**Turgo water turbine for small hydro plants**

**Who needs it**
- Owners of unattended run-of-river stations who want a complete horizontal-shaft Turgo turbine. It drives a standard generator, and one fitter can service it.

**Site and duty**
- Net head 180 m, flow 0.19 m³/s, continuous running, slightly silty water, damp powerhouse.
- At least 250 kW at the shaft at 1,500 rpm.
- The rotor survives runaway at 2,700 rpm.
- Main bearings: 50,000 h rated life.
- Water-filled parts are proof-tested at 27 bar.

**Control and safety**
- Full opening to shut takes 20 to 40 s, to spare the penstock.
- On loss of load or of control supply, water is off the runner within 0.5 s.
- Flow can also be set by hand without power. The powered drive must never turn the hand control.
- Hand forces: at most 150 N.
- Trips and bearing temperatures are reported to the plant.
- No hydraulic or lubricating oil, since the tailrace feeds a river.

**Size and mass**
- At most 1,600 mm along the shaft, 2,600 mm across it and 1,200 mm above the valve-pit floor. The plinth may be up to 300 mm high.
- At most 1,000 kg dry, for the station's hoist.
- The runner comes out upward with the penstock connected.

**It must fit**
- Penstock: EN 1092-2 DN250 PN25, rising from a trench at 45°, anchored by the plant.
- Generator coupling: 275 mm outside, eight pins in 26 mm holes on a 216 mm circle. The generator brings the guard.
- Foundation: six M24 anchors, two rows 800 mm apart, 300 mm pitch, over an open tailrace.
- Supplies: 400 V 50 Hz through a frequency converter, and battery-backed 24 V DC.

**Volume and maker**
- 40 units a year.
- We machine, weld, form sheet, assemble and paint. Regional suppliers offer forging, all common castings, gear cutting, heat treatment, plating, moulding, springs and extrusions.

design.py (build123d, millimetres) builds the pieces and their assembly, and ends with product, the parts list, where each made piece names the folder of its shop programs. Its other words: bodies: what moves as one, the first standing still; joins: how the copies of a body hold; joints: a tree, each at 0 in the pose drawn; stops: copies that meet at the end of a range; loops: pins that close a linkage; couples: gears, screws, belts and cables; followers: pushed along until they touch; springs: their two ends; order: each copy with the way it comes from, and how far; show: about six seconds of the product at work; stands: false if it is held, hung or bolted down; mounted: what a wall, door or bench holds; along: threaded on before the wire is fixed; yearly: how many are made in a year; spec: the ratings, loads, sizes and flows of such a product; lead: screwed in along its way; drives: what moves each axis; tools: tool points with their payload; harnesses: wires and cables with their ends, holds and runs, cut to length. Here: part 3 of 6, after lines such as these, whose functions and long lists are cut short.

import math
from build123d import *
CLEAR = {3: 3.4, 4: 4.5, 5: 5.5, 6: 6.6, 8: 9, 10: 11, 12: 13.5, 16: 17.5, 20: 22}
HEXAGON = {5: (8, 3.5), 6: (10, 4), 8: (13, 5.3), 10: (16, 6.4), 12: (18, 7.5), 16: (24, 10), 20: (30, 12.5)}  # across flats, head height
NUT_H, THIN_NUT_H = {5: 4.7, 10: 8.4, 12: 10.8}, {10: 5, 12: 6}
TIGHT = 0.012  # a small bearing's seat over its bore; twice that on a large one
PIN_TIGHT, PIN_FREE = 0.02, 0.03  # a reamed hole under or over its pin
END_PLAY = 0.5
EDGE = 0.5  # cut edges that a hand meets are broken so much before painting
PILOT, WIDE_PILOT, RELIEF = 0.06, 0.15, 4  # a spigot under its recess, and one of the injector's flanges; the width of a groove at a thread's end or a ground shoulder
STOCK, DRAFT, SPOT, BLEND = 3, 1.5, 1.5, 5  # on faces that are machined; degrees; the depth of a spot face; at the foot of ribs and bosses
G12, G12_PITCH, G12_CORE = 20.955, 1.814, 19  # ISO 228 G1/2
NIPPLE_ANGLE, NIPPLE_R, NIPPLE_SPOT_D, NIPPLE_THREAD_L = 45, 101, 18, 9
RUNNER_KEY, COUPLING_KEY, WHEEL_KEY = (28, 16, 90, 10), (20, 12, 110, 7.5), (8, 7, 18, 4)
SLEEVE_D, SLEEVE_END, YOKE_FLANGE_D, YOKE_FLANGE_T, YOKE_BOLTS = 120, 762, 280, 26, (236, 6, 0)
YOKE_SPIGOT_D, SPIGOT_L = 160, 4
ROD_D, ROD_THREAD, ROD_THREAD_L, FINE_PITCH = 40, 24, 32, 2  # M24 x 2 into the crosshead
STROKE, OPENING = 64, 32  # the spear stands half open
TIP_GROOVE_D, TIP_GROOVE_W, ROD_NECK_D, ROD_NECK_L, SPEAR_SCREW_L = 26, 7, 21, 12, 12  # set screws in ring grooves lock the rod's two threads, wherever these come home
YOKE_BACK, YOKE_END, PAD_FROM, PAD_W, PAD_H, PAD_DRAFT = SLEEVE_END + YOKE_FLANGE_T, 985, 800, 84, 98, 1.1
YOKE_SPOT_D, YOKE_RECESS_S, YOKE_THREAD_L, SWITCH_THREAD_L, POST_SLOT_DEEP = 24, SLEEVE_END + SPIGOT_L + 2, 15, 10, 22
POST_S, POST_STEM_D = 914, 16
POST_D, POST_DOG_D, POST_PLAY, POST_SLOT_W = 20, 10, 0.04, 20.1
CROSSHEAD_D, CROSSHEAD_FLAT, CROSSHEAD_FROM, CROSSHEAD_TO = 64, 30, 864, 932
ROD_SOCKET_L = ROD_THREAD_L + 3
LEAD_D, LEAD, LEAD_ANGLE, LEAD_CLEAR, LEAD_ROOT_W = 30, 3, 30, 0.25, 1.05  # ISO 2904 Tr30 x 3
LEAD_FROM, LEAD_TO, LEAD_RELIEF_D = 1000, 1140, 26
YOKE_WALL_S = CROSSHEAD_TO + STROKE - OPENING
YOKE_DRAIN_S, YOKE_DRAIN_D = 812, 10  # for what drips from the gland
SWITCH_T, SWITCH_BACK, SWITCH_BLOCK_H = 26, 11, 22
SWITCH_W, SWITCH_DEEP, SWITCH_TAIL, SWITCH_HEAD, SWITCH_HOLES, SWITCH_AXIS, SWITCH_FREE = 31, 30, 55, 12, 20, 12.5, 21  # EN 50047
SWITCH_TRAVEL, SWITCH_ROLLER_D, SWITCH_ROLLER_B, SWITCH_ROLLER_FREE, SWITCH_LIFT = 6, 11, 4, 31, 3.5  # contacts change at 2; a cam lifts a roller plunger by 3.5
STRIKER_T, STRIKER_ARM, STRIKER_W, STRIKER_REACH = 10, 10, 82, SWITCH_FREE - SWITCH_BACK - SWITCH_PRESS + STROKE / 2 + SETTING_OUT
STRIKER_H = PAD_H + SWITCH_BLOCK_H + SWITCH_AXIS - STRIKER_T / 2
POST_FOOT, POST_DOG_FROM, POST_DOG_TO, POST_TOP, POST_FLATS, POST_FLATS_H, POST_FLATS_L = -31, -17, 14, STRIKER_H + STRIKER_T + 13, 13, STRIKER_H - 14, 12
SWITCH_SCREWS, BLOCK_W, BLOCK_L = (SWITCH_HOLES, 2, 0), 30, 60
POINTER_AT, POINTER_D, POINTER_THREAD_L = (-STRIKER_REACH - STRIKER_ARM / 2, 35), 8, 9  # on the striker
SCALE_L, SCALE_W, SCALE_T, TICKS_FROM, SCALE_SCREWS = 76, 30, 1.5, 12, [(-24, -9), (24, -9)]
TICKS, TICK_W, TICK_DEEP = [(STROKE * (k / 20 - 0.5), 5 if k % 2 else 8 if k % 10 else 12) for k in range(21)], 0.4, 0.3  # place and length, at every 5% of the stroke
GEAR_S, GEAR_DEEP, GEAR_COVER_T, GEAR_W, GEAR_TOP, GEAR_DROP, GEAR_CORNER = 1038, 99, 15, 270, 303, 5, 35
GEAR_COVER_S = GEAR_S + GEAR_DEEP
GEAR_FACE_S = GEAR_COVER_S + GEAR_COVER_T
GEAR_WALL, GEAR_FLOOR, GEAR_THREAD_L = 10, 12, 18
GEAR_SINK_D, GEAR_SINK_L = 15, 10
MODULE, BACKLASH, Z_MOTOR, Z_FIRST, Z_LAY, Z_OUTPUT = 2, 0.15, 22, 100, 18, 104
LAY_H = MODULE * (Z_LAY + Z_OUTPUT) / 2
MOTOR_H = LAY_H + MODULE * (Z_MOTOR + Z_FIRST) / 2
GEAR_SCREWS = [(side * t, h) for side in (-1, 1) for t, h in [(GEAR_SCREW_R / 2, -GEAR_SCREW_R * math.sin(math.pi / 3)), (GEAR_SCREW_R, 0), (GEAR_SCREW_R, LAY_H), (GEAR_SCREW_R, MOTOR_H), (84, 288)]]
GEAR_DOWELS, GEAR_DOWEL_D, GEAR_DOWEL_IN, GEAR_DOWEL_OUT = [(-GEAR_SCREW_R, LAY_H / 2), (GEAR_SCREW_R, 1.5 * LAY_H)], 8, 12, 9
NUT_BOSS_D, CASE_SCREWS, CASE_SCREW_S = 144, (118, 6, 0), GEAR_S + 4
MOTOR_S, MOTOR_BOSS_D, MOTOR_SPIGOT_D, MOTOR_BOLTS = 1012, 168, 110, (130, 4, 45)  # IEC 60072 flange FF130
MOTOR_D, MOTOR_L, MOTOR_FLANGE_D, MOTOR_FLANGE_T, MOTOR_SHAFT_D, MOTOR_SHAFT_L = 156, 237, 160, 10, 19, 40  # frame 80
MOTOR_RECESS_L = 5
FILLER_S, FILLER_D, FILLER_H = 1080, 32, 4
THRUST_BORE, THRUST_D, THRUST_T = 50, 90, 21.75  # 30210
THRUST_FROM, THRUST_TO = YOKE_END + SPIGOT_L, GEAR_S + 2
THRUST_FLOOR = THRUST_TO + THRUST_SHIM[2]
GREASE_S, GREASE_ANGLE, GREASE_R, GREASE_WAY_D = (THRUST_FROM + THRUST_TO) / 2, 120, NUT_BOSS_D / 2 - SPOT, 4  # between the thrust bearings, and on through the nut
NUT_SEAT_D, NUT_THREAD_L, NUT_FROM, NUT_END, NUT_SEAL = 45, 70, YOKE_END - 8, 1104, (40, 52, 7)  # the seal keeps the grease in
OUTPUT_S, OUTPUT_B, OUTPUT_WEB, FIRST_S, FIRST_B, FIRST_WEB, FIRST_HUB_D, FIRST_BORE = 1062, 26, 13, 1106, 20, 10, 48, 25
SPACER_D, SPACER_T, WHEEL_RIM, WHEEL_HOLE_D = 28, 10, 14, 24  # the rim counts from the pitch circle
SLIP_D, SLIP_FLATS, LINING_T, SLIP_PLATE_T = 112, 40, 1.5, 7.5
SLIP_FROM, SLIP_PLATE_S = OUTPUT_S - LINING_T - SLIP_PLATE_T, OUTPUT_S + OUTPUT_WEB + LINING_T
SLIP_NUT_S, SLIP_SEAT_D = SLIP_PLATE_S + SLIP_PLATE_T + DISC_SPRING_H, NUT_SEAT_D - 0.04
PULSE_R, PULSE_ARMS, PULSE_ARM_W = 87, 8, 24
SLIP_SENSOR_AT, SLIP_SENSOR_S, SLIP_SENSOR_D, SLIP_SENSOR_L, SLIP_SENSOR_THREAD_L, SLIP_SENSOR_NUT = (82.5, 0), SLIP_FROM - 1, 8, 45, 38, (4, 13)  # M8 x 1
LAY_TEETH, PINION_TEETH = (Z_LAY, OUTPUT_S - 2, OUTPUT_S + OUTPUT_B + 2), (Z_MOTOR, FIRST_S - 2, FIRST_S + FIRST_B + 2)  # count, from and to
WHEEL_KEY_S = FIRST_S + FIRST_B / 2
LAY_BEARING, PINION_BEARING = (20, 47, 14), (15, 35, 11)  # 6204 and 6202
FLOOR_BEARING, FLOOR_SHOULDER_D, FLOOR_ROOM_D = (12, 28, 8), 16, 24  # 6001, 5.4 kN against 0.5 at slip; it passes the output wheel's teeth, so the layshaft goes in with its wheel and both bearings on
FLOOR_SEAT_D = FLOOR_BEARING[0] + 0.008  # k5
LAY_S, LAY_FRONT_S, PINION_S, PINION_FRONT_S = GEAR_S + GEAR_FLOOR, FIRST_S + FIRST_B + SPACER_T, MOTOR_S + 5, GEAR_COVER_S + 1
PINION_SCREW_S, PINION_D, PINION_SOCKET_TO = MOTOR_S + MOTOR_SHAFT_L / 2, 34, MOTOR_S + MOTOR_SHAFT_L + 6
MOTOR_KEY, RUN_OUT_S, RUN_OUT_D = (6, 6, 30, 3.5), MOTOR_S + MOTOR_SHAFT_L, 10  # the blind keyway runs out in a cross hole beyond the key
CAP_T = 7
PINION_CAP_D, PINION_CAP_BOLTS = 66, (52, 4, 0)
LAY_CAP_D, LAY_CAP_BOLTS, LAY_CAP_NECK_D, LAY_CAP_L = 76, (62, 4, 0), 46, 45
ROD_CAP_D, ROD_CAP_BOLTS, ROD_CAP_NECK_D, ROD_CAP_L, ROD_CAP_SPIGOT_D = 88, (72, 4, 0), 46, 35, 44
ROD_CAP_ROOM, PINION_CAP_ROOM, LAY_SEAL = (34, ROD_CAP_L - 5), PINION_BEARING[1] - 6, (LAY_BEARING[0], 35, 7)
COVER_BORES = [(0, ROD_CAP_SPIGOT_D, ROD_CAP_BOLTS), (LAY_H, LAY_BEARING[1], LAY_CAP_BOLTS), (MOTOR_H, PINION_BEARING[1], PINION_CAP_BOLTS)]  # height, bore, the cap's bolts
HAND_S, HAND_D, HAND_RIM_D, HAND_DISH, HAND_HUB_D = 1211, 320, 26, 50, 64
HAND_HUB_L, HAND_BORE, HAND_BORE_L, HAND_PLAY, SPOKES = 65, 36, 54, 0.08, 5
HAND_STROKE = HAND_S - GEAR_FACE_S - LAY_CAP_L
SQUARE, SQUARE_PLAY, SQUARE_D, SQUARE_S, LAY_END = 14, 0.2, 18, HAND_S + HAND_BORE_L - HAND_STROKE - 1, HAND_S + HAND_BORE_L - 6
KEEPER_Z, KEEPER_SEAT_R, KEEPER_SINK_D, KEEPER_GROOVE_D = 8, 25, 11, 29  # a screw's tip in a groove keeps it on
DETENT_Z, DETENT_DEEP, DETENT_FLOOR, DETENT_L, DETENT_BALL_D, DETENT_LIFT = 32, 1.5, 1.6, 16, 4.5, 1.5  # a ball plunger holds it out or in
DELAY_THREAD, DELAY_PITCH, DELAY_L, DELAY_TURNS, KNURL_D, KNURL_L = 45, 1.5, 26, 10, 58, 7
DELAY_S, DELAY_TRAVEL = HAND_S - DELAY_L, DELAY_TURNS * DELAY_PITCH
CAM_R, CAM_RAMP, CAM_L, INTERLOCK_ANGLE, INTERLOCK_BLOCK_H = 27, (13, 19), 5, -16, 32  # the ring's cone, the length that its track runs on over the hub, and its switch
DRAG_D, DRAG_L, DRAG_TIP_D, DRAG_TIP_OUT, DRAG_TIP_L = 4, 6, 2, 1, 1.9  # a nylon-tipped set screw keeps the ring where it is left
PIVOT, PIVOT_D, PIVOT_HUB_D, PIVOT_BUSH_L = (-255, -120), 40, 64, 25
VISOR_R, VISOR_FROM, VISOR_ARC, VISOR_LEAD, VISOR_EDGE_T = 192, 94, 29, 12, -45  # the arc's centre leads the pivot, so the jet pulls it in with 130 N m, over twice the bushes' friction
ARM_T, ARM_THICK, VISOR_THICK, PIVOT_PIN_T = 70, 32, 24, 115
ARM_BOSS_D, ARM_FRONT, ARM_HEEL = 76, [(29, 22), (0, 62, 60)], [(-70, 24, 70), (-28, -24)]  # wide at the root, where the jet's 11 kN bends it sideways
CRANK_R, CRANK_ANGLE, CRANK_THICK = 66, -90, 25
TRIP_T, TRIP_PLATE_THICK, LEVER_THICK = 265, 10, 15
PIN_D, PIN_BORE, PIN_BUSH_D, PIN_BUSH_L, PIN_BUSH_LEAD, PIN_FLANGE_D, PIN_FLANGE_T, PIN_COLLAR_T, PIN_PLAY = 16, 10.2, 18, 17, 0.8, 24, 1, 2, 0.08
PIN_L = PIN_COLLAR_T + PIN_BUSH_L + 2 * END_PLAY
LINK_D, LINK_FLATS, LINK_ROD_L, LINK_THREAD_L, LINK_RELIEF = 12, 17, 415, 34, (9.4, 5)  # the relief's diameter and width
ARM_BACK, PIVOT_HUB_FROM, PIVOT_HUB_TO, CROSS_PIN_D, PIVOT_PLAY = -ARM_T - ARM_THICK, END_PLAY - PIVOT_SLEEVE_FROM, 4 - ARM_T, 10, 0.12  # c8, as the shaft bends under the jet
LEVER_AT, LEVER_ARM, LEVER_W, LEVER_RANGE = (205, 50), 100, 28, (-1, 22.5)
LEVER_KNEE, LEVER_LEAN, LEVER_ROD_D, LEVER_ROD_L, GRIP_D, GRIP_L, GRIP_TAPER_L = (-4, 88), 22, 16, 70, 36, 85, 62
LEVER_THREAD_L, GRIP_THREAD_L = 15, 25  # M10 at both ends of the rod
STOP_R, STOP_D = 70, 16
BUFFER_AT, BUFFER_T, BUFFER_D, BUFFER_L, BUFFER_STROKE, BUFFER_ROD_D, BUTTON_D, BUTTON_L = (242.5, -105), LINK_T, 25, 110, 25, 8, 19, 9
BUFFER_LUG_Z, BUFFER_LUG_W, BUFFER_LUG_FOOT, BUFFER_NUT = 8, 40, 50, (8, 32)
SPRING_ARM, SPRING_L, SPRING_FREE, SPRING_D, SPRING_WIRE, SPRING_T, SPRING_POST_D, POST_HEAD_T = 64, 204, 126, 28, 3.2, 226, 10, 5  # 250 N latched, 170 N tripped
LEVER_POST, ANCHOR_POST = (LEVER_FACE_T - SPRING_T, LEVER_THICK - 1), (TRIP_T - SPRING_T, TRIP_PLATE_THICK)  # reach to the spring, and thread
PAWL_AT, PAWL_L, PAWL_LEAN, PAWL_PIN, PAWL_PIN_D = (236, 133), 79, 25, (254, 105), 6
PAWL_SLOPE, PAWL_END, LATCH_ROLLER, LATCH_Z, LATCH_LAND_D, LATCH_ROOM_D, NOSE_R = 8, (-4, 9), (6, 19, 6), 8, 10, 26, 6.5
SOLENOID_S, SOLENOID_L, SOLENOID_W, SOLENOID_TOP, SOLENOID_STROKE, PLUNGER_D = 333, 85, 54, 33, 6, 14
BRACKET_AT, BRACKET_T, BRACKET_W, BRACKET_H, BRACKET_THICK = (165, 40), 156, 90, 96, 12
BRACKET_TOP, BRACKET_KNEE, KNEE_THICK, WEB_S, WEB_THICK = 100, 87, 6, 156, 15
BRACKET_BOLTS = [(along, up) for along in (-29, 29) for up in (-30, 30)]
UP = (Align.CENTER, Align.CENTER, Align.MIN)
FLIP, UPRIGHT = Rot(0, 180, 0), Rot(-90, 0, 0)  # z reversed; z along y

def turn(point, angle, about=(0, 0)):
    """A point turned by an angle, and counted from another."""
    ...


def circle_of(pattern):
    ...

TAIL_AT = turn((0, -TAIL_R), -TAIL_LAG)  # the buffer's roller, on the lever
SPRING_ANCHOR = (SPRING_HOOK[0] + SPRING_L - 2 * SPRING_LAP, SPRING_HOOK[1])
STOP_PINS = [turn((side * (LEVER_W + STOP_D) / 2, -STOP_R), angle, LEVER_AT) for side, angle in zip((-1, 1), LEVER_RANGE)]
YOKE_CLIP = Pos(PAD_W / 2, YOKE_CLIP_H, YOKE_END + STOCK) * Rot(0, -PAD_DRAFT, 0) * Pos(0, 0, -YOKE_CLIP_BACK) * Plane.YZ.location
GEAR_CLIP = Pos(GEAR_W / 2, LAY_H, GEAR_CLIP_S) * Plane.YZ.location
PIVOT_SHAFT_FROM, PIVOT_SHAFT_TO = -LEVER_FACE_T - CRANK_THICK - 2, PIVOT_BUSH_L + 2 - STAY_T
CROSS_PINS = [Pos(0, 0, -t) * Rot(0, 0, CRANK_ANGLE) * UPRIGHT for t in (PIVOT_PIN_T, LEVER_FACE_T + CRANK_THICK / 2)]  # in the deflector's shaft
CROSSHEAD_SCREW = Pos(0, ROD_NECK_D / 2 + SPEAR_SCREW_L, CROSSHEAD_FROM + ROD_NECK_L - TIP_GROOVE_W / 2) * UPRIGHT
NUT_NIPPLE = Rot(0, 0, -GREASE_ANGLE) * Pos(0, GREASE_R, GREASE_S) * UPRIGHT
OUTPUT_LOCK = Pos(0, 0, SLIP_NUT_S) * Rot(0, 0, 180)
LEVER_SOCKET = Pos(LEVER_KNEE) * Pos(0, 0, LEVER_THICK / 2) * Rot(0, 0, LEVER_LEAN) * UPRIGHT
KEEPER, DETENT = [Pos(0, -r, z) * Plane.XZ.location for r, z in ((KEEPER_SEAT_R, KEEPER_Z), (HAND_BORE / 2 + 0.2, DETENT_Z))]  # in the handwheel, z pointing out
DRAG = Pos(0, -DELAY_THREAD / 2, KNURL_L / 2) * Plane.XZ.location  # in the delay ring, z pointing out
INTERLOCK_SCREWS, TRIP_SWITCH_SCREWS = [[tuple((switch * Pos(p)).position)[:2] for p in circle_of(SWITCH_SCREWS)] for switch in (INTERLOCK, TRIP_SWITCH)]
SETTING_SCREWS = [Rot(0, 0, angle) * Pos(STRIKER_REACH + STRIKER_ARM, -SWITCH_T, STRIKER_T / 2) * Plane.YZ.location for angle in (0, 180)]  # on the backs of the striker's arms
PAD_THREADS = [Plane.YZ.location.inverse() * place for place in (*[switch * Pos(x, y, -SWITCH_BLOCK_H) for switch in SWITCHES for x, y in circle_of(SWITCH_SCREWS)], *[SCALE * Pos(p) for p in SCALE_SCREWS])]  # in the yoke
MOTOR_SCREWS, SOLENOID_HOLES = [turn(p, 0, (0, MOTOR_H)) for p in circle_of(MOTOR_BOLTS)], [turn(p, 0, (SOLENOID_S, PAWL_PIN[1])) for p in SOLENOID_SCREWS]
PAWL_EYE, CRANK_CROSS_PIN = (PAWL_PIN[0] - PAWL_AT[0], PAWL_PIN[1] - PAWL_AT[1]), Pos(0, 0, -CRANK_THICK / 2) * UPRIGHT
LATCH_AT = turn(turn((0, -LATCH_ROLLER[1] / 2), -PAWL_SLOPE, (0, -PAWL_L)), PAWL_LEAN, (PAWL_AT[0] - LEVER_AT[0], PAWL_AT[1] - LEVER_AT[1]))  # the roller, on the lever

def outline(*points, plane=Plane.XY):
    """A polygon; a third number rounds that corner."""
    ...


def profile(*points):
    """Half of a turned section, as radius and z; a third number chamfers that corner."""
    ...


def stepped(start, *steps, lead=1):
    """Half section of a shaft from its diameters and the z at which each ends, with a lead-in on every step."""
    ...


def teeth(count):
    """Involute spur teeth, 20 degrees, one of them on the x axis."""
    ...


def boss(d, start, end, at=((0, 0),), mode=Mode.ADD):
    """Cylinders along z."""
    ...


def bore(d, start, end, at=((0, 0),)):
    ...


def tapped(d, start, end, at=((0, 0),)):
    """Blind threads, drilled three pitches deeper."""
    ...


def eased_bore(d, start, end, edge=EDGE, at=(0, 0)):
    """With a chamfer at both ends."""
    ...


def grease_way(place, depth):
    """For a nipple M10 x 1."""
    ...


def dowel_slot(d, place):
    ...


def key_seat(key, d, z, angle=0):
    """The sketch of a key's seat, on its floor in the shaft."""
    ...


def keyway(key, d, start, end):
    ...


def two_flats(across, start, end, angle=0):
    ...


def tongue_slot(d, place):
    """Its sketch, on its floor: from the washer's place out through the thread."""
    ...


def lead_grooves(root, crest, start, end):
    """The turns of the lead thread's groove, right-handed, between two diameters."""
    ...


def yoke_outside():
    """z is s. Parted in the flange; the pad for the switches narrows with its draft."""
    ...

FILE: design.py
def yoke_core():
    """The room for gland and crosshead, with a window on each side."""
    mouth, hole = YOKE_SPIGOT_D / 2 - STOCK, ROD_D / 2 - STOCK
    with BuildPart() as core:
        extrude(outline((-56, PAD_FROM + 14, 44), (60, PAD_FROM + 14, 44), (34, YOKE_WALL_S - 4, 18), (-36, YOKE_WALL_S - 4, 18), plane=Plane.YZ), YOKE_FLANGE_D, both=True)
        add(yoke_outside(), mode=Mode.INTERSECT)
        with BuildSketch(Plane(Pos(0, 0, POST_S) * UPRIGHT)):  # thins the pad under the post's slot
            SlotOverall(2 * (YOKE_WALL_S - POST_S) - 2, POST_D + 8, rotation=90)
        extrude(amount=PAD_H - POST_SLOT_DEEP)
        fillet(core.edges().group_by(Axis.Y)[-1], 4)
        revolve(outline((0, SLEEVE_END - STOCK), (mouth, SLEEVE_END - STOCK), (mouth, PAD_FROM, 50), (56, YOKE_WALL_S, 5), (hole, YOKE_WALL_S), (hole, THRUST_FROM + STOCK), (0, THRUST_FROM + STOCK), plane=Plane.XZ), Axis.Z)
    return core.part


def yoke_turned():
    """What the lathe leaves standing. The spigot bears on the thrust bearing's cup."""
    rim, recess, spigot, hole, seal = YOKE_FLANGE_D / 2, YOKE_SPIGOT_D / 2, (THRUST_D - PILOT) / 2, NUT_SEAL[0] / 2 + 1, NUT_SEAL[1] / 2
    back = YOKE_BACK + SPOT - EDGE
    with BuildPart() as body:
        revolve(profile((recess, SLEEVE_END, 1), (rim, SLEEVE_END, 1), (rim, back), (rim - STOCK, back + STOCK), (rim - STOCK, YOKE_END),
                        (spigot, YOKE_END), (spigot, THRUST_FROM, 0.5), (spigot - 6, THRUST_FROM), (spigot - 6, YOKE_END), (seal, YOKE_END, 0.5),
                        (seal, YOKE_END - NUT_SEAL[2]), (hole, YOKE_END - NUT_SEAL[2]), (hole, YOKE_RECESS_S), (recess, YOKE_RECESS_S)), Axis.Z)
    return body.part


def post_slot():
    with BuildSketch(Plane(Pos(0, 0, POST_S) * UPRIGHT)) as slot:
        SlotCenterToCenter(STROKE + 4, POST_SLOT_W, rotation=90)
    return slot.sketch


def make_yoke():
    with BuildPart() as yoke:
        add(yoke_outside())
        add(yoke_core(), mode=Mode.SUBTRACT)
        add(yoke_turned(), mode=Mode.INTERSECT)
        with Locations((0, PAD_H, PAD_FROM)):
            Box(2 * PAD_W, 10, YOKE_END - YOKE_BACK, align=(Align.CENTER, Align.MIN, Align.MIN), mode=Mode.SUBTRACT)
        extrude(post_slot(), PAD_H, mode=Mode.SUBTRACT)  # keeps the spear from turning
        bore(CLEAR[12], SLEEVE_END, YOKE_BACK, circle_of(YOKE_BOLTS))
        bore(YOKE_SPOT_D, YOKE_BACK, PAD_FROM, circle_of(YOKE_BOLTS))
        tapped(8, YOKE_END, YOKE_END - YOKE_THREAD_L, circle_of(CASE_SCREWS))
        with Locations(*PAD_THREADS):
            tapped(4, 0, -SWITCH_THREAD_L)
        with Locations(Pos(0, 0, YOKE_DRAIN_S) * UPRIGHT):
            bore(YOKE_DRAIN_D, -YOKE_FLANGE_D, 0)
        with Locations(YOKE_CLIP):
            tapped(5, 1, -SWITCH_THREAD_L)
    return yoke.part


def spindle_blank():
    """z is s."""
    relief, head, crest = LEAD_FROM - 2 * LEAD, CROSSHEAD_D / 2, LEAD_D / 2
    with BuildPart() as blank:
        revolve(profile((0, CROSSHEAD_FROM), (head, CROSSHEAD_FROM, 1.5), (head, CROSSHEAD_TO, 1.5), (crest, CROSSHEAD_TO, 1), (crest, relief, 1),
                        (LEAD_RELIEF_D / 2, relief), (LEAD_RELIEF_D / 2, LEAD_FROM), (crest, LEAD_FROM, 1.5), (crest, LEAD_TO, 2), (0, LEAD_TO)), Axis.Z)
    return blank.part


def make_spindle():
    """Its head is the spear's crosshead: it is screwed home on the rod, and carries the guide post."""
    with BuildPart() as spindle:
        add(spindle_blank())
        bore(ROD_THREAD, CROSSHEAD_FROM, CROSSHEAD_FROM + ROD_SOCKET_L)
        bore(ROD_THREAD - FINE_PITCH, CROSSHEAD_FROM, CROSSHEAD_FROM + ROD_SOCKET_L + 3 * FINE_PITCH)
        with Locations(Pos(0, 0, POST_S) * UPRIGHT):
            with Locations((0, 0, CROSSHEAD_FLAT)):
                Box(CROSSHEAD_D, 2 * CROSSHEAD_D, 10, align=UP, mode=Mode.SUBTRACT)
            bore(POST_D, POST_DOG_TO, CROSSHEAD_FLAT)
            bore(POST_DOG_D, POST_DOG_FROM - END_PLAY, POST_DOG_TO)
            bore(POST_DOG_D - 0.3, POST_DOG_FROM - END_PLAY - 1, 0)
            bore(8, -CROSSHEAD_D, 0)
        with Locations(CROSSHEAD_SCREW):
            bore(6, -SPEAR_SCREW_L, SPEAR_SCREW_L)
        add(lead_grooves(LEAD_D - LEAD - 2 * LEAD_CLEAR, LEAD_D, LEAD_FROM - LEAD / 2, LEAD_TO + 1), mode=Mode.SUBTRACT)
    return spindle.part


def make_guide_post():
    """z is h. It stands in the crosshead's stepped socket, and its thread holds in the far wall."""
    with BuildPart() as post:
        revolve(stepped(POST_FOOT, (8, POST_DOG_FROM - 2.5), (6.2, POST_DOG_FROM), (POST_DOG_D - POST_PLAY, POST_DOG_TO), (POST_D - POST_PLAY, PAD_H), (POST_STEM_D, STRIKER_H), (10, POST_TOP), lead=0.5), Axis.Z)
        with Locations(*[(side * (POST_FLATS + POST_D) / 2, 0, POST_FLATS_H) for side in (-1, 1)]):
            Box(POST_D, POST_D, POST_FLATS_L, mode=Mode.SUBTRACT)  # for a spanner
    return post.part


def make_striker():
    near, far = STRIKER_REACH, STRIKER_REACH + STRIKER_ARM
    half = [(near, -9, 2), (near, -STRIKER_W / 2, 2), (far, -STRIKER_W / 2, 2), (far, 9, 6)]
    with BuildPart() as striker:
        extrude(outline(*half, *[turn(p, 180) for p in half]), STRIKER_T)
        bore(CLEAR[10], 0, STRIKER_T)
        bore(5, 0, STRIKER_T, [POINTER_AT])
        with Locations(*SETTING_SCREWS):
            bore(5, -STRIKER_ARM, 0)
    return striker.part


def make_pointer():
    """It hangs from the striker, to just above the scale."""
    tip = PAD_H + SCALE_T + 1 - STRIKER_H
    with BuildPart() as pointer:
        revolve(profile((0, POINTER_THREAD_L), (2.5, POINTER_THREAD_L, 0.5), (2.5, 2.6), (1.9, 2), (1.9, 0), (POINTER_D / 2, 0, 0.3), (POINTER_D / 2, tip + 14), (0.25, tip), (0, tip)), Axis.Z)
    return pointer.part


def make_travel_scale():
    with BuildPart() as plate:
        with BuildSketch():
            RectangleRounded(SCALE_L, SCALE_W, 3)
        extrude(amount=SCALE_T)
        bore(CLEAR[4], 0, SCALE_T, SCALE_SCREWS)
        with BuildSketch(Plane.XY.offset(SCALE_T)):
            for x, length in TICKS:
                with Locations((x, TICKS_FROM - length / 2)):
                    Rectangle(TICK_W, length)
        extrude(amount=-TICK_DEEP, mode=Mode.SUBTRACT)
    return plate.part


def switch_block(height):
    with BuildPart() as block:
        with Locations((0, SWITCH_HEAD, 0)):
            Box(BLOCK_W, BLOCK_L, height, align=(Align.CENTER, Align.MAX, Align.MAX))
        bore(CLEAR[4], -height, 0, circle_of(SWITCH_SCREWS))
    return block.part


def make_switch_block():
    return switch_block(SWITCH_BLOCK_H)


def make_interlock_block():
    return switch_block(INTERLOCK_BLOCK_H)


def nut_blank():
    """z is s. Its collar lies between the two taper roller bearings."""
    core, room, thread_from = (LEAD_D - LEAD) / 2, LEAD_D / 2 + 0.5, NUT_END - NUT_THREAD_L
    with BuildPart() as blank:
        revolve(stepped(NUT_FROM, (NUT_SEAL[0], THRUST_FROM), (THRUST_BORE + 2 * TIGHT, THRUST_FROM + THRUST_T), (THRUST_BORE + 10, THRUST_TO - THRUST_T), (THRUST_BORE + 2 * TIGHT, THRUST_TO),
                        (THRUST_BORE - 1, THRUST_TO + RELIEF), (THRUST_BORE - 0.2, SLIP_FROM), (NUT_SEAT_D - 1, SLIP_FROM + 2.5), (SLIP_SEAT_D, SLIP_NUT_S - 1), (NUT_SEAT_D - 2.5, SLIP_NUT_S + 2), (NUT_SEAT_D, NUT_END), lead=0.5), Axis.Z)
        revolve(profile((0, NUT_FROM), (room + 0.5, NUT_FROM), (room, NUT_FROM + 0.5), (room, thread_from), (core, thread_from + 2), (core, NUT_END - 2), (room, NUT_END), (0, NUT_END)), Axis.Z, mode=Mode.SUBTRACT)
    return blank.part


def make_drive_nut():
    first = LEAD_FROM + LEAD * ((NUT_END - NUT_THREAD_L - 1 - LEAD_FROM) // LEAD)  # half a lead from the spindle's groove
    with BuildPart() as nut:
        add(nut_blank())
        two_flats(SLIP_FLATS, SLIP_FROM, NUT_END)  # turned by the pressure plates
        extrude(tongue_slot(NUT_SEAT_D, OUTPUT_LOCK), NUT_SEAT_D / 2, mode=Mode.SUBTRACT)
        with Locations(Pos(0, 0, GREASE_S) * UPRIGHT):
            bore(GREASE_WAY_D, 0, THRUST_BORE)
        add(lead_grooves(LEAD_D + 2 * LEAD_CLEAR, LEAD_D - LEAD, first, NUT_END + 1), mode=Mode.SUBTRACT)
    return nut.part


def gear_outline(inset=0, z=0):
    half = GEAR_W / 2 - inset
    with BuildSketch(Plane.XY.offset(z)) as shape:
        with Locations((0, -GEAR_DROP)):
            Rectangle(2 * half, GEAR_TOP + GEAR_DROP - inset, align=(Align.CENTER, Align.MIN))
            Circle(half)
        fillet(shape.vertices().group_by(Axis.Y)[-1], GEAR_CORNER - inset)
    return shape.sketch


def gear_case_casting():
    """z is s. With stock on the joint, the two flanges and the filler."""
    floor, joint, motor = GEAR_S + GEAR_FLOOR, GEAR_COVER_S + STOCK, [(0, MOTOR_H)]
    with BuildPart() as room:
        with BuildSketch(Plane.XY.offset(floor)):
            add(gear_outline(GEAR_WALL))
            with Locations(*GEAR_SCREWS, *GEAR_DOWELS):  # a pillar for each
                Circle(11, mode=Mode.SUBTRACT)
            offset(amount=-6)
            offset(amount=6)  # rounds the corners beside them
        extrude(amount=GEAR_DEEP)
        bore(FLOOR_BEARING[1] + 2 * GEAR_WALL, floor, LAY_S + FLOOR_BEARING[2], [(0, LAY_H)])
        fillet(room.edges().group_by(Axis.Z)[0], 3)
    with BuildPart() as casting:
        extrude(gear_outline(z=GEAR_S), joint - GEAR_S)
        fillet(casting.edges().group_by(Axis.Z)[0], 5)
        boss(NUT_BOSS_D, YOKE_END - STOCK, GEAR_S)
        fillet([e for e in casting.edges().filter_by(GeomType.CIRCLE) if abs(e.radius - NUT_BOSS_D / 2) < 0.01 and e.center().Z > YOKE_END], 6)
        revolve(Pos(0, MOTOR_H) * outline((0, MOTOR_S - STOCK), (MOTOR_BOSS_D / 2, MOTOR_S - STOCK), (MOTOR_BOSS_D / 2, GEAR_S + 16, 3), (0, GEAR_S + 16), plane=Plane.XZ), Axis((0, MOTOR_H, 0), (0, 0, 1)))
        fillet(casting.edges(Select.NEW), 4)  # the motor's boss blends into top and back
        with Locations(Pos(0, GEAR_TOP, FILLER_S) * UPRIGHT):
            boss(FILLER_D, 0, FILLER_H + STOCK)
        add(room.part, mode=Mode.SUBTRACT)
        bore(THRUST_D - 12, YOKE_END - STOCK, floor)
        bore(80, MOTOR_S - STOCK, floor, motor)
    return casting.part

def make_gear_case():
    floor, lay, motor = GEAR_S + GEAR_FLOOR, [(0, LAY_H)], [(0, MOTOR_H)]
    with BuildPart() as case:
        add(gear_case_casting())
        boss(4 * GEAR_TOP, YOKE_END, GEAR_COVER_S, mode=Mode.INTERSECT)
        revolve(profile((0, YOKE_END), (THRUST_D / 2 + 1, YOKE_END), (THRUST_D / 2, YOKE_END + 1), (THRUST_D / 2, THRUST_FLOOR), (0, THRUST_FLOOR)), Axis.Z, mode=Mode.SUBTRACT)
        bore(CLEAR[8], YOKE_END, floor, circle_of(CASE_SCREWS))
        bore(GEAR_SINK_D, CASE_SCREW_S, floor, circle_of(CASE_SCREWS))
        bore(FLOOR_BEARING[1], LAY_S, GEAR_COVER_S, lay)
        bore(FLOOR_ROOM_D, LAY_S - 1, LAY_S, lay)
        bore(MOTOR_BOSS_D + 2, MOTOR_S - STOCK, MOTOR_S, motor)
        chamfer([e for face in case.faces().filter_by(Plane.XY) if round(face.center().Z) in (YOKE_END, MOTOR_S) for e in face.outer_wire().edges()], EDGE)
        bore(MOTOR_SPIGOT_D, MOTOR_S, MOTOR_S + MOTOR_RECESS_L, motor)
        tapped(8, MOTOR_S, MOTOR_S + GEAR_THREAD_L, MOTOR_SCREWS)
        tapped(8, GEAR_COVER_S, GEAR_COVER_S - GEAR_THREAD_L, GEAR_SCREWS)
        bore(GEAR_DOWEL_D - PIN_TIGHT, GEAR_COVER_S - GEAR_DOWEL_IN, GEAR_COVER_S, GEAR_DOWELS)
        bore(GEAR_DOWEL_D - 0.3, GEAR_COVER_S - GEAR_DOWEL_IN - 1, GEAR_COVER_S, GEAR_DOWELS)
        with Locations(Pos(0, GEAR_TOP, FILLER_S) * UPRIGHT):
            bore(FILLER_D + 2, FILLER_H, FILLER_H + STOCK)
            bore(G12, -GEAR_WALL, FILLER_H)
        grease_way(NUT_NIPPLE, GREASE_R)
        bore(NIPPLE_SPOT_D, YOKE_END, GEAR_S + SPOT, [SLIP_SENSOR_AT])
        bore(SLIP_SENSOR_D, GEAR_S, floor, [SLIP_SENSOR_AT])
        with Locations(GEAR_CLIP):
            tapped(5, 0, -SWITCH_THREAD_L)
    return case.part


def gear_cover_slot():
    first, second = map(Vector, GEAR_DOWELS)
    return dowel_slot(GEAR_DOWEL_D, Plane(second, second - first).location)


def make_gear_cover():
    """Dowelled to the case, on sealant; the gears are packed with grease."""
    with BuildPart() as cover:
        extrude(gear_outline(), GEAR_COVER_T)
        bore(CLEAR[8], 0, GEAR_COVER_T, GEAR_SCREWS)
        bore(GEAR_SINK_D, GEAR_COVER_T - GEAR_SINK_L, GEAR_COVER_T, GEAR_SCREWS)
        chamfer(cover.edges().group_by(Axis.Z)[-1] + cover.faces().sort_by(Axis.Z)[0].outer_wire().edges(), EDGE)
        bore(GEAR_DOWEL_D + PIN_FREE, 0, GEAR_DOWEL_OUT, GEAR_DOWELS[:1])
        extrude(gear_cover_slot(), GEAR_DOWEL_OUT, mode=Mode.SUBTRACT)
        bore(GEAR_DOWEL_D - 0.3, 0, GEAR_DOWEL_OUT + 1, GEAR_DOWELS)
        for h, d, bolts in COVER_BORES:
            eased_bore(d, 0, GEAR_COVER_T, at=(0, h))
            bore(6, 0, GEAR_COVER_T, [turn(p, 0, (0, h)) for p in circle_of(bolts)])
        tapped(4, GEAR_COVER_T, GEAR_COVER_T - SWITCH_THREAD_L, INTERLOCK_SCREWS)
    return cover.part


def cap(d, bolts, spigot_d, spigot_l, *middle):
    with BuildPart() as lid:
        revolve(profile(((spigot_d - PILOT) / 2, -spigot_l, 0.3), ((spigot_d - PILOT) / 2, 0), (d / 2, 0), (d / 2, CAP_T, 1), *middle, (middle[-1][0], -spigot_l)), Axis.Z)
        bore(CLEAR[6], 0, CAP_T, circle_of(bolts))
    return lid.part


def make_pinion_cap():
    _, d, width = PINION_BEARING
    return cap(PINION_CAP_D, PINION_CAP_BOLTS, d, GEAR_FACE_S - PINION_FRONT_S - width - END_PLAY, (0, CAP_T), (0, 0), (PINION_CAP_ROOM / 2, 0))


def make_layshaft_cap():
    """Its neck is threaded for the delay ring; beyond it lies the handwheel's journal, with the keeper's groove and two for the detent."""
    shaft, d, width = LAY_BEARING
    neck, groove, journal, hole = LAY_CAP_NECK_D / 2, KEEPER_GROOVE_D / 2, (HAND_BORE - HAND_PLAY) / 2, shaft / 2 + 0.5
    hub, end = HAND_S - GEAR_FACE_S, SQUARE_S - GEAR_FACE_S
    flank, half = hub + KEEPER_Z + 3, DETENT_FLOOR / 2
    vee = [(0, -half - DETENT_DEEP), (DETENT_DEEP, -half), (DETENT_DEEP, half), (0, half + DETENT_DEEP)]
    detents = [(journal - deep, hub + DETENT_Z - pushed + z) for pushed in (HAND_STROKE, 0) for deep, z in vee]
    shoulder, crest = DELAY_S - DELAY_TRAVEL - GEAR_FACE_S, DELAY_THREAD / 2
    threaded = [(neck, shoulder), (crest - 1.2, shoulder), (crest - 1.2, shoulder + 2 * DELAY_PITCH), (crest, shoulder + 2 * DELAY_PITCH), (crest, LAY_CAP_L, 1)]
    return cap(LAY_CAP_D, LAY_CAP_BOLTS, d, GEAR_FACE_S - LAY_FRONT_S - width - END_PLAY, (neck, CAP_T), *threaded, (journal, LAY_CAP_L), (journal, LAY_CAP_L + RELIEF), (groove, LAY_CAP_L + RELIEF),
               (groove, flank), (journal, flank), *detents, (journal, end, 1), (hole, end), (hole, CAP_T), (LAY_SEAL[1] / 2, CAP_T))


def make_rod_cap():
    room, deep = ROD_CAP_ROOM
    return cap(ROD_CAP_D, ROD_CAP_BOLTS, ROD_CAP_SPIGOT_D, SPIGOT_L, (ROD_CAP_NECK_D / 2, CAP_T), (ROD_CAP_NECK_D / 2, ROD_CAP_L, 1.5), (0, ROD_CAP_L), (0, deep), (room / 2, deep))


def cut_teeth(count, start, end):
    extrude(Pos(0, 0, start) * teeth(count), end - start, dir=(0, 0, 1))


def make_motor_pinion():
    """z is s. Its socket takes the motor's shaft and key."""
    journal, _, width = PINION_BEARING
    with BuildPart() as pinion:
        revolve(stepped(PINION_S, (PINION_D, PINION_TEETH[2]), (20, PINION_FRONT_S), (journal + TIGHT, PINION_FRONT_S + width), lead=0.5), Axis.Z)
        cut_teeth(*PINION_TEETH)
        fillet([e for e in pinion.edges().filter_by(GeomType.CIRCLE) if e.is_closed and round(e.center().Z) in PINION_TEETH[1:]], 1.5)
        revolve(profile((0, PINION_S), (MOTOR_SHAFT_D / 2 + 0.5, PINION_S), (MOTOR_SHAFT_D / 2, PINION_S + 0.5), (MOTOR_SHAFT_D / 2, PINION_SOCKET_TO), (0, PINION_SOCKET_TO)), Axis.Z, mode=Mode.SUBTRACT)
        bore(MOTOR_SHAFT_D - 2, PINION_SOCKET_TO, PINION_SOCKET_TO + 1)
        keyway(MOTOR_KEY, MOTOR_SHAFT_D, PINION_S, RUN_OUT_S)
        with Locations(Pos(0, 0, RUN_OUT_S) * UPRIGHT):
            bore(RUN_OUT_D, 0, PINION_D)
        with Locations(Pos(0, 0, PINION_SCREW_S) * UPRIGHT):
            bore(6, 0, -PINION_D)
    return pinion.part


def layshaft_turned():
    """z is s."""
    d, _, width = LAY_BEARING
    with BuildPart() as shaft:
        revolve(stepped(LAY_S, (FLOOR_SEAT_D, LAY_S + FLOOR_BEARING[2]), (FLOOR_SHOULDER_D, LAY_TEETH[1]), (29, FIRST_S), (FIRST_BORE - 0.02, LAY_FRONT_S), (d + TIGHT, LAY_FRONT_S + width),
                        (d - 1, LAY_FRONT_S + width + 2.5), (d - 0.04, SQUARE_S), (SQUARE_D, LAY_END), lead=0.5), Axis.Z)
        revolve(profile((SQUARE / 2 - 1, LAY_END), (SQUARE_D / 2, LAY_END), (SQUARE_D / 2, LAY_END - 1.5)), Axis.Z, mode=Mode.SUBTRACT)  # leads the square in
        cut_teeth(*LAY_TEETH)
        fillet([e for e in shaft.edges().filter_by(GeomType.CIRCLE) if e.is_closed and round(e.center().Z) in LAY_TEETH[1:]], 0.8)
    return shaft.part


def make_layshaft():
    with BuildPart() as shaft:
        add(layshaft_turned())
        extrude(key_seat(WHEEL_KEY, FIRST_BORE, WHEEL_KEY_S), WHEEL_KEY[1], mode=Mode.SUBTRACT)
        for angle in (0, 90):
            two_flats(SQUARE - SQUARE_PLAY, SQUARE_S, LAY_END, angle)
    return shaft.part


def web_of(count, hub_d):
    """The recess's diameter, and the holes that lighten the web."""
    rim = MODULE * count / 2 - WHEEL_RIM
    return 2 * rim, circle_of((rim + hub_d / 2, 6, 0))


def make_friction_disc():
    return make_ring(NUT_SEAT_D + 0.4, SLIP_D - 2, LINING_T)


def make_pressure_plate():
    with BuildSketch() as hole:
        Circle(NUT_SEAT_D / 2 + 0.1)
        Rectangle(SLIP_FLATS + 0.25, SLIP_D, mode=Mode.INTERSECT)
    with BuildPart() as plate:
        with BuildSketch() as star:
            Circle(SLIP_D / 2)
            with PolarLocations(0, PULSE_ARMS):
                Rectangle(PULSE_R + 1, PULSE_ARM_W, align=(Align.MIN, Align.CENTER))
            Circle(PULSE_R, mode=Mode.INTERSECT)
            fillet(star.vertices(), 2)
            add(hole.sketch, mode=Mode.SUBTRACT)
        extrude(amount=SLIP_PLATE_T)
    return plate.part


def make_first_wheel():
    recess, holes = web_of(Z_FIRST, FIRST_HUB_D)
    with BuildPart() as gear:
        cut_teeth(Z_FIRST, 0, FIRST_B)
        bore(recess, FIRST_WEB, FIRST_B)
        boss(FIRST_HUB_D, 0, FIRST_B)
        eased_bore(FIRST_BORE, 0, FIRST_B)
        bore(WHEEL_HOLE_D, 0, FIRST_WEB, holes)
        keyway(WHEEL_KEY, FIRST_BORE, 0, FIRST_B)
    return gear.part


def make_wheel_spacer():
    return make_ring(FIRST_BORE + 0.1, SPACER_D, SPACER_T)


def make_output_wheel():
    """It runs on the drive nut, with its web between the friction discs."""
    recess, holes = web_of(Z_OUTPUT, SLIP_D)
    with BuildPart() as gear:
        cut_teeth(Z_OUTPUT, 0, OUTPUT_B)
        revolve(outline((0, OUTPUT_WEB), (recess / 2, OUTPUT_WEB, 3), (recess / 2, OUTPUT_B), (0, OUTPUT_B), plane=Plane.XZ), Axis.Z, mode=Mode.SUBTRACT)
        eased_bore(NUT_SEAT_D, 0, OUTPUT_WEB)
        bore(WHEEL_HOLE_D, 0, OUTPUT_WEB, holes)
    return gear.part


def handwheel_casting():
    """Parted through rim and spokes."""
    rim, hub = (HAND_D - HAND_RIM_D) / 2, HAND_HUB_D / 2
    with BuildPart() as casting:
        revolve(outline((0, -2), (hub, -2), (hub + 1.2, HAND_DISH, 40), (hub + 0.7, HAND_HUB_L + 2, 5), (0, HAND_HUB_L + 2), plane=Plane.XZ), Axis.Z)
        with Locations((0, 0, HAND_DISH)):
            Torus(rim, HAND_RIM_D / 2)
        for k in range(SPOKES):
            for radius, half in ((hub - 8, 12), (rim, 10)):
                with BuildSketch(Plane(Rot(0, 0, 90 + 360 * k / SPOKES) * Pos(radius, 0, HAND_DISH) * Plane.YZ.location)):
                    Ellipse(half, 0.65 * half)
            loft()
            fillet(casting.edges(Select.NEW), 3)
    return casting.part


def handwheel_turned():
    """What the lathe leaves standing: the end that passes under the switch's roller, and the bore."""
    hole, track = HAND_BORE / 2, CAM_R + SWITCH_LIFT
    with BuildPart() as body:
        revolve(profile((hole, 0, 1), (track, 0, 0.5), (track, CAM_L), (HAND_D, CAM_L), (HAND_D, HAND_HUB_L), (SQUARE / 2, HAND_HUB_L), (SQUARE / 2, HAND_BORE_L), (hole, HAND_BORE_L)), Axis.Z)
    return body.part


def make_handwheel():
    with BuildPart() as hand:
        add(handwheel_casting())
        add(handwheel_turned(), mode=Mode.INTERSECT)
        Box(SQUARE, SQUARE, HAND_HUB_L, align=UP, mode=Mode.SUBTRACT)
        with Locations(KEEPER):
            bore(KEEPER_SINK_D, 0, 10)
            bore(6, -KEEPER_SEAT_R, 0)
        with Locations(DETENT):
            bore(8, -2, DETENT_L)
    return hand.part


def make_delay_ring():
    hole, grip, track = DELAY_THREAD / 2, KNURL_D / 2, CAM_R + SWITCH_LIFT
    with BuildPart() as ring:
        revolve(profile((hole, 0), (grip, 0, 0.5), (grip, KNURL_L, 0.5), (CAM_R, KNURL_L), (CAM_R, CAM_RAMP[0]), (track, CAM_RAMP[1]), (track, DELAY_L, 0.5), (hole, DELAY_L)), Axis.Z)
        with Locations(DRAG):
            bore(DRAG_D, -1, 2 * DRAG_L)
    return ring.part


# ---------------------------------------------------------------- deflector and trip gear

def deflector_casting():
    """About its pivot; z is -t. A visor on an arm, with stock on the hub's ends."""
    lead, back = (VISOR_LEAD, 0), VISOR_R + VISOR_THICK
    with BuildPart() as casting:
        visor = outline((VISOR_R, -VISOR_EDGE_T, 2), (VISOR_R + 8, -VISOR_EDGE_T, 2), (back, -ARM_T, 60), (back, ARM_BACK), (VISOR_R - 12, ARM_BACK), (VISOR_R - 12, -ARM_T), (VISOR_R, -ARM_T, 10), plane=Plane.XZ)
        revolve(Pos(lead) * Rot(0, 0, VISOR_FROM) * visor, Axis(lead, (0, 0, 1)), VISOR_ARC)
        extrude(outline(*ARM_FRONT, *[turn((VISOR_R + 10, 0), angle, lead) for angle in (VISOR_FROM, VISOR_FROM + VISOR_ARC)], *ARM_HEEL, plane=Plane.XY.offset(ARM_BACK)), ARM_THICK)
        boss(ARM_BOSS_D, ARM_BACK, -ARM_T)
        boss(PIVOT_HUB_D, PIVOT_HUB_FROM - 1, PIVOT_HUB_TO + 1)
        fillet([e for e in casting.edges().filter_by(GeomType.CIRCLE) if abs(e.radius - PIVOT_HUB_D / 2) < 0.01 and ARM_BACK - 1 < e.center().Z < 1 - ARM_T], 2)
        bore(PIVOT_D - 3, PIVOT_HUB_FROM - 1, PIVOT_HUB_TO + 1)
    return casting.part


def make_deflector():
    with BuildPart() as deflector:
        add(deflector_casting())
        for face, way in ((PIVOT_HUB_FROM, -2), (PIVOT_HUB_TO, 2)):
            bore(PIVOT_HUB_D + 2, face, face + way)
        bore(PIVOT_D, PIVOT_HUB_FROM, PIVOT_HUB_TO)
        with Locations(CROSS_PINS[0]):
            bore(CROSS_PIN_D, -PIVOT_HUB_D / 2, PIVOT_HUB_D / 2)
    return deflector.part


def make_deflector_shaft():
    """z is -t."""
    with BuildPart() as shaft:
        revolve(stepped(PIVOT_SHAFT_FROM, (PIVOT_D - PIVOT_PLAY, PIVOT_SHAFT_TO), lead=1.5), Axis.Z)
        with Locations(*CROSS_PINS):
            bore(CROSS_PIN_D - PIN_TIGHT, -PIVOT_D, PIVOT_D)
    return shaft.part


def make_crank():
    with BuildPart() as crank:
        with BuildSketch():
            Circle(PIVOT_HUB_D / 2)
            side = math.degrees(math.acos((PIVOT_HUB_D - LEVER_W) / 2 / CRANK_R))
            Polygon(turn((PIVOT_HUB_D / 2, 0), -side), turn((LEVER_W / 2, 0), -side, (CRANK_R, 0)), turn((LEVER_W / 2, 0), side, (CRANK_R, 0)), turn((PIVOT_HUB_D / 2, 0), side), align=None)
            with Locations((CRANK_R, 0)):
                Circle(LEVER_W / 2)
        extrude(amount=-CRANK_THICK)
        bore(PIVOT_D, -CRANK_THICK, 0)
        bore(LINK_D, -CRANK_THICK, 0, [(CRANK_R, 0)])
        with Locations(CRANK_CROSS_PIN):
            bore(CROSS_PIN_D, -PIVOT_HUB_D, PIVOT_HUB_D)
    return crank.part


def link_turned():
    """About its middle; the left-hand thread is at +z."""
    end, (neck, relief) = LINK_ROD_L / 2, LINK_RELIEF
    shoulder = end - LINK_THREAD_L
    with BuildPart() as link:
        revolve(stepped(-end, (LINK_D, -shoulder - relief), (neck, -shoulder), (LINK_FLATS / math.cos(math.pi / 6) + 0.02, shoulder), (neck, shoulder + relief), (LINK_D, end)), Axis.Z)
    return link.part


def make_link():
    with BuildPart() as link:
        with BuildSketch():
            RegularPolygon(LINK_FLATS / 2, 6, major_radius=False)
        extrude(amount=LINK_ROD_L / 2, both=True)
        add(link_turned(), mode=Mode.INTERSECT)
    return link.part


def make_pivot_sleeve():
    with BuildPart() as sleeve:
        revolve(stepped(0, (PIN_FLANGE_D, PIN_COLLAR_T), (PIN_D - PIN_PLAY, PIN_L), lead=0.3), Axis.Z)
        bore(PIN_BORE, 0, PIN_L)
    return sleeve.part


def make_trip_lever():
    """Its nose is cut down to half its thickness, so that the roller stands under the pawl."""
    half, (reach, rise) = LEVER_W / 2, LATCH_AT
    nose = [(half, -16, 6), *[(reach + NOSE_R, rise + side * NOSE_R, NOSE_R - 0.5) for side in (-1, 1)], (half - 2, rise + NOSE_R, 8)]
    knee = [turn((x, 0), LEVER_LEAN, LEVER_KNEE) for x in (10, -10)]
    bend = math.atan2(TAIL_AT[0], -TAIL_AT[1] - LEVER_ARM)
    elbow = [(side * half, side * half * math.tan(bend / 2) - LEVER_ARM, half) for side in (-1, 1)]
    tail = [turn((side * half, -half, half - 1), math.degrees(bend), TAIL_AT) for side in (-1, 1)]
    with BuildPart() as lever:
        extrude(outline(elbow[0], *tail, elbow[1], *nose, (half - 2, 70, 20), *knee, (-9, 66, 20), (-half, 20, 20)), LEVER_THICK)
        bore(LATCH_ROOM_D, LATCH_Z - 1, LEVER_THICK, [LATCH_AT])
        boss(LATCH_LAND_D, 0, LATCH_Z, [LATCH_AT])
        bore(6, 0, LATCH_Z, [LATCH_AT])
        bore(PIN_BUSH_D, 0, LEVER_THICK)
        bore(LINK_D, 0, LEVER_THICK, [(0, -LEVER_ARM), TAIL_AT])
        bore(8, 0, LEVER_THICK, [(0, -SPRING_ARM)])
        with Locations(LEVER_SOCKET):
            tapped(10, 0, -LEVER_THREAD_L - 3)
    return lever.part


def make_lever_rod():
    with BuildPart() as rod:
        revolve(stepped(-LEVER_THREAD_L, (10, -3), (7.8, 0), (LEVER_ROD_D, LEVER_ROD_L), (7.8, LEVER_ROD_L + 3), (10, LEVER_ROD_L + GRIP_THREAD_L), lead=0.8), Axis.Z)
    return rod.part


def make_lever_grip():
    with BuildPart() as grip:
        revolve(outline((0, 0), (GRIP_D / 2 - 4, 0, 2), (GRIP_D / 2, GRIP_TAPER_L), (GRIP_D / 2, GRIP_L, 14), (0, GRIP_L), plane=Plane.XZ), Axis.Z)
        tapped(10, 0, GRIP_THREAD_L + 3)
    return grip.part


def make_pawl():
    """Its flank is hollowed for the roller to pass."""
    shape = [(-13, 13, 12), (-13, -12, 20), (3, -58, 30), *[turn((x, 0), -PAWL_SLOPE, (0, -PAWL_L)) for x in PAWL_END], (18, -36, 40), (12, 13, 12)]
    with BuildPart() as pawl:
        extrude(outline(*[turn(p, PAWL_LEAN) for p in shape]), LEVER_THICK)
        bore(PIN_BUSH_D, 0, LEVER_THICK)
        bore(PAWL_PIN_D - PIN_TIGHT, 0, LEVER_THICK, [PAWL_EYE])
    return pawl.part


def spring_post(reach, thread):
    top = reach + SPRING_WIRE / 2 + 1
    with BuildPart() as post:
        revolve(stepped(-thread, (8, -2.5), (6.2, 0), (SPRING_POST_D + 2.5, top - SPRING_WIRE - 2), (SPRING_POST_D, top + 1), lead=0.5), Axis.Z)
        with BuildSketch(Plane.XY.offset(top)):  # the head keeps the hook on
            RegularPolygon(HEXAGON[8][0] / 2, 6, major_radius=False)
        extrude(amount=POST_HEAD_T)
    return post.part


def make_lever_post():
    return spring_post(*LEVER_POST)


def make_anchor_post():
    return spring_post(*ANCHOR_POST)


def make_trip_spring():
    r, coil = (SPRING_D - SPRING_WIRE) / 2, SPRING_D - SPRING_WIRE / 2
    with BuildPart() as spring:
        with BuildLine(Plane.XZ):
            hook = CenterArc((0, SPRING_D / 2), r, 0, -180)
            Line(hook @ 1, (-r, coil))
        with BuildSketch(Plane(hook @ 0, z_dir=hook % 0)):
            Circle(SPRING_WIRE / 2 - 0.02)
        sweep()
        mirror(about=Plane.XY.offset(SPRING_L / 2))
        add(Pos(0, 0, coil) * make_ring(SPRING_D - 2 * SPRING_WIRE, SPRING_D, SPRING_L - 2 * coil))
    return spring.part


def make_trip_plate():
    """x is s, y is h."""
    (s, h), front, foot = PAWL_AT, BUFFER_AT[0] - 4, BUFFER_AT[1] - BUFFER_LUG_FOOT / 2 - 7
    with BuildPart() as plate:
        extrude(outline((60, 20, 20), (165, -38, 20), (front, -38, 20), (front, foot, 6), (front + 50, foot, 20), (405, -26, 10), (405, 126, 6), (SOLENOID_S, 126, 6), (SOLENOID_S, 70, 6), (278, 70, 6),
                        (s + 12, h + 16, 15), (s - 17, h + 16, 15), (s - 17, BRACKET_TOP + 6, 5), (60, BRACKET_TOP + 6, 6)), -TRIP_PLATE_THICK)
        chamfer(plate.faces().filter_by(Axis.Z).edges(), EDGE)
        bore(10, -TRIP_PLATE_THICK, 0, [LEVER_AT, PAWL_AT])
        bore(STOP_D - PIN_TIGHT, -TRIP_PLATE_THICK, 0, STOP_PINS)
        bore(8, -TRIP_PLATE_THICK, 0, [SPRING_ANCHOR])
        bore(CLEAR[5], -TRIP_PLATE_THICK, 0, SOLENOID_HOLES)
        bore(4, -TRIP_PLATE_THICK, 0, TRIP_SWITCH_SCREWS)
    return plate.part


def make_bracket_foot():
    with BuildPart() as foot:
        with BuildSketch():
            RectangleRounded(BRACKET_W, BRACKET_H, 8)
        extrude(amount=-BRACKET_THICK)
        bore(CLEAR[10], -BRACKET_THICK, 0, BRACKET_BOLTS)
    return foot.part


def make_bracket_web():
    """x is t, y is h."""
    foot = BRACKET_T + BRACKET_THICK
    with BuildPart() as web:
        extrude(outline((foot, 0), (TRIP_T, 22), (TRIP_T, BRACKET_TOP), (foot, BRACKET_TOP)), WEB_THICK)
    return web.part


def make_bracket_knee():
    """x is s from the web, y is t."""
    foot = BRACKET_T + BRACKET_THICK
    with BuildPart() as knee:
        extrude(outline((0, foot), (0, TRIP_T), (-BRACKET_KNEE, TRIP_T), (-BRACKET_KNEE, TRIP_T - 6), (-6, foot)), -KNEE_THICK)
    return knee.part


def make_buffer_lug():
    """About the buffer; x is t. It stands on the trip plate's face."""
    half, face = BUFFER_LUG_W / 2, TRIP_T - BUFFER_T
    with BuildPart() as lug:
        extrude(outline((-half, -half, 8), (face, -BUFFER_LUG_FOOT / 2), (face, BUFFER_LUG_FOOT / 2), (-half, half, 8)), BRACKET_THICK)
        bore(BUFFER_D, 0, BRACKET_THICK)
    return lug.part


# ---------------------------------------------------------------- bought parts

def hexagon(flats, height):
    """A hexagon on z = 0 with its corners turned off."""
    corner = flats / math.sqrt(3) + 0.01
    with BuildPart() as head:
        with BuildSketch():
            RegularPolygon(flats / 2, 6, major_radius=False)
        extrude(amount=height)
        revolve(profile((0, 0), (corner, 0), (corner, height - 0.06 * flats), (0.48 * flats, height), (0, height)), Axis.Z, mode=Mode.INTERSECT)
    return head.part


def make_hex_bolt(d, length):
    with BuildPart() as bolt:
        add(hexagon(*HEXAGON[d]))
        revolve(profile((0, 0), (d / 2, 0), (d / 2, -length, 0.6), (0, -length)), Axis.Z)
    return bolt.part


def make_nut(d, height=None, flats=None):
    height = height or NUT_H[d]
    with BuildPart() as nut:
        add(Pos(0, 0, height / 2) * hexagon(flats or HEXAGON[d][0], height / 2))
        mirror(about=Plane.XY.offset(height / 2))
        bore(d, 0, height)
    return nut.part


def socket_screw(key, depth, *section):
    with BuildPart() as screw:
        revolve(profile((0, section[0][1]), *section, (0, section[-1][1])), Axis.Z)
        with BuildSketch(Plane.XY.offset(section[0][1])):
            RegularPolygon(key / 2, 6, major_radius=False)
        extrude(amount=-depth, mode=Mode.SUBTRACT)
    return screw.part
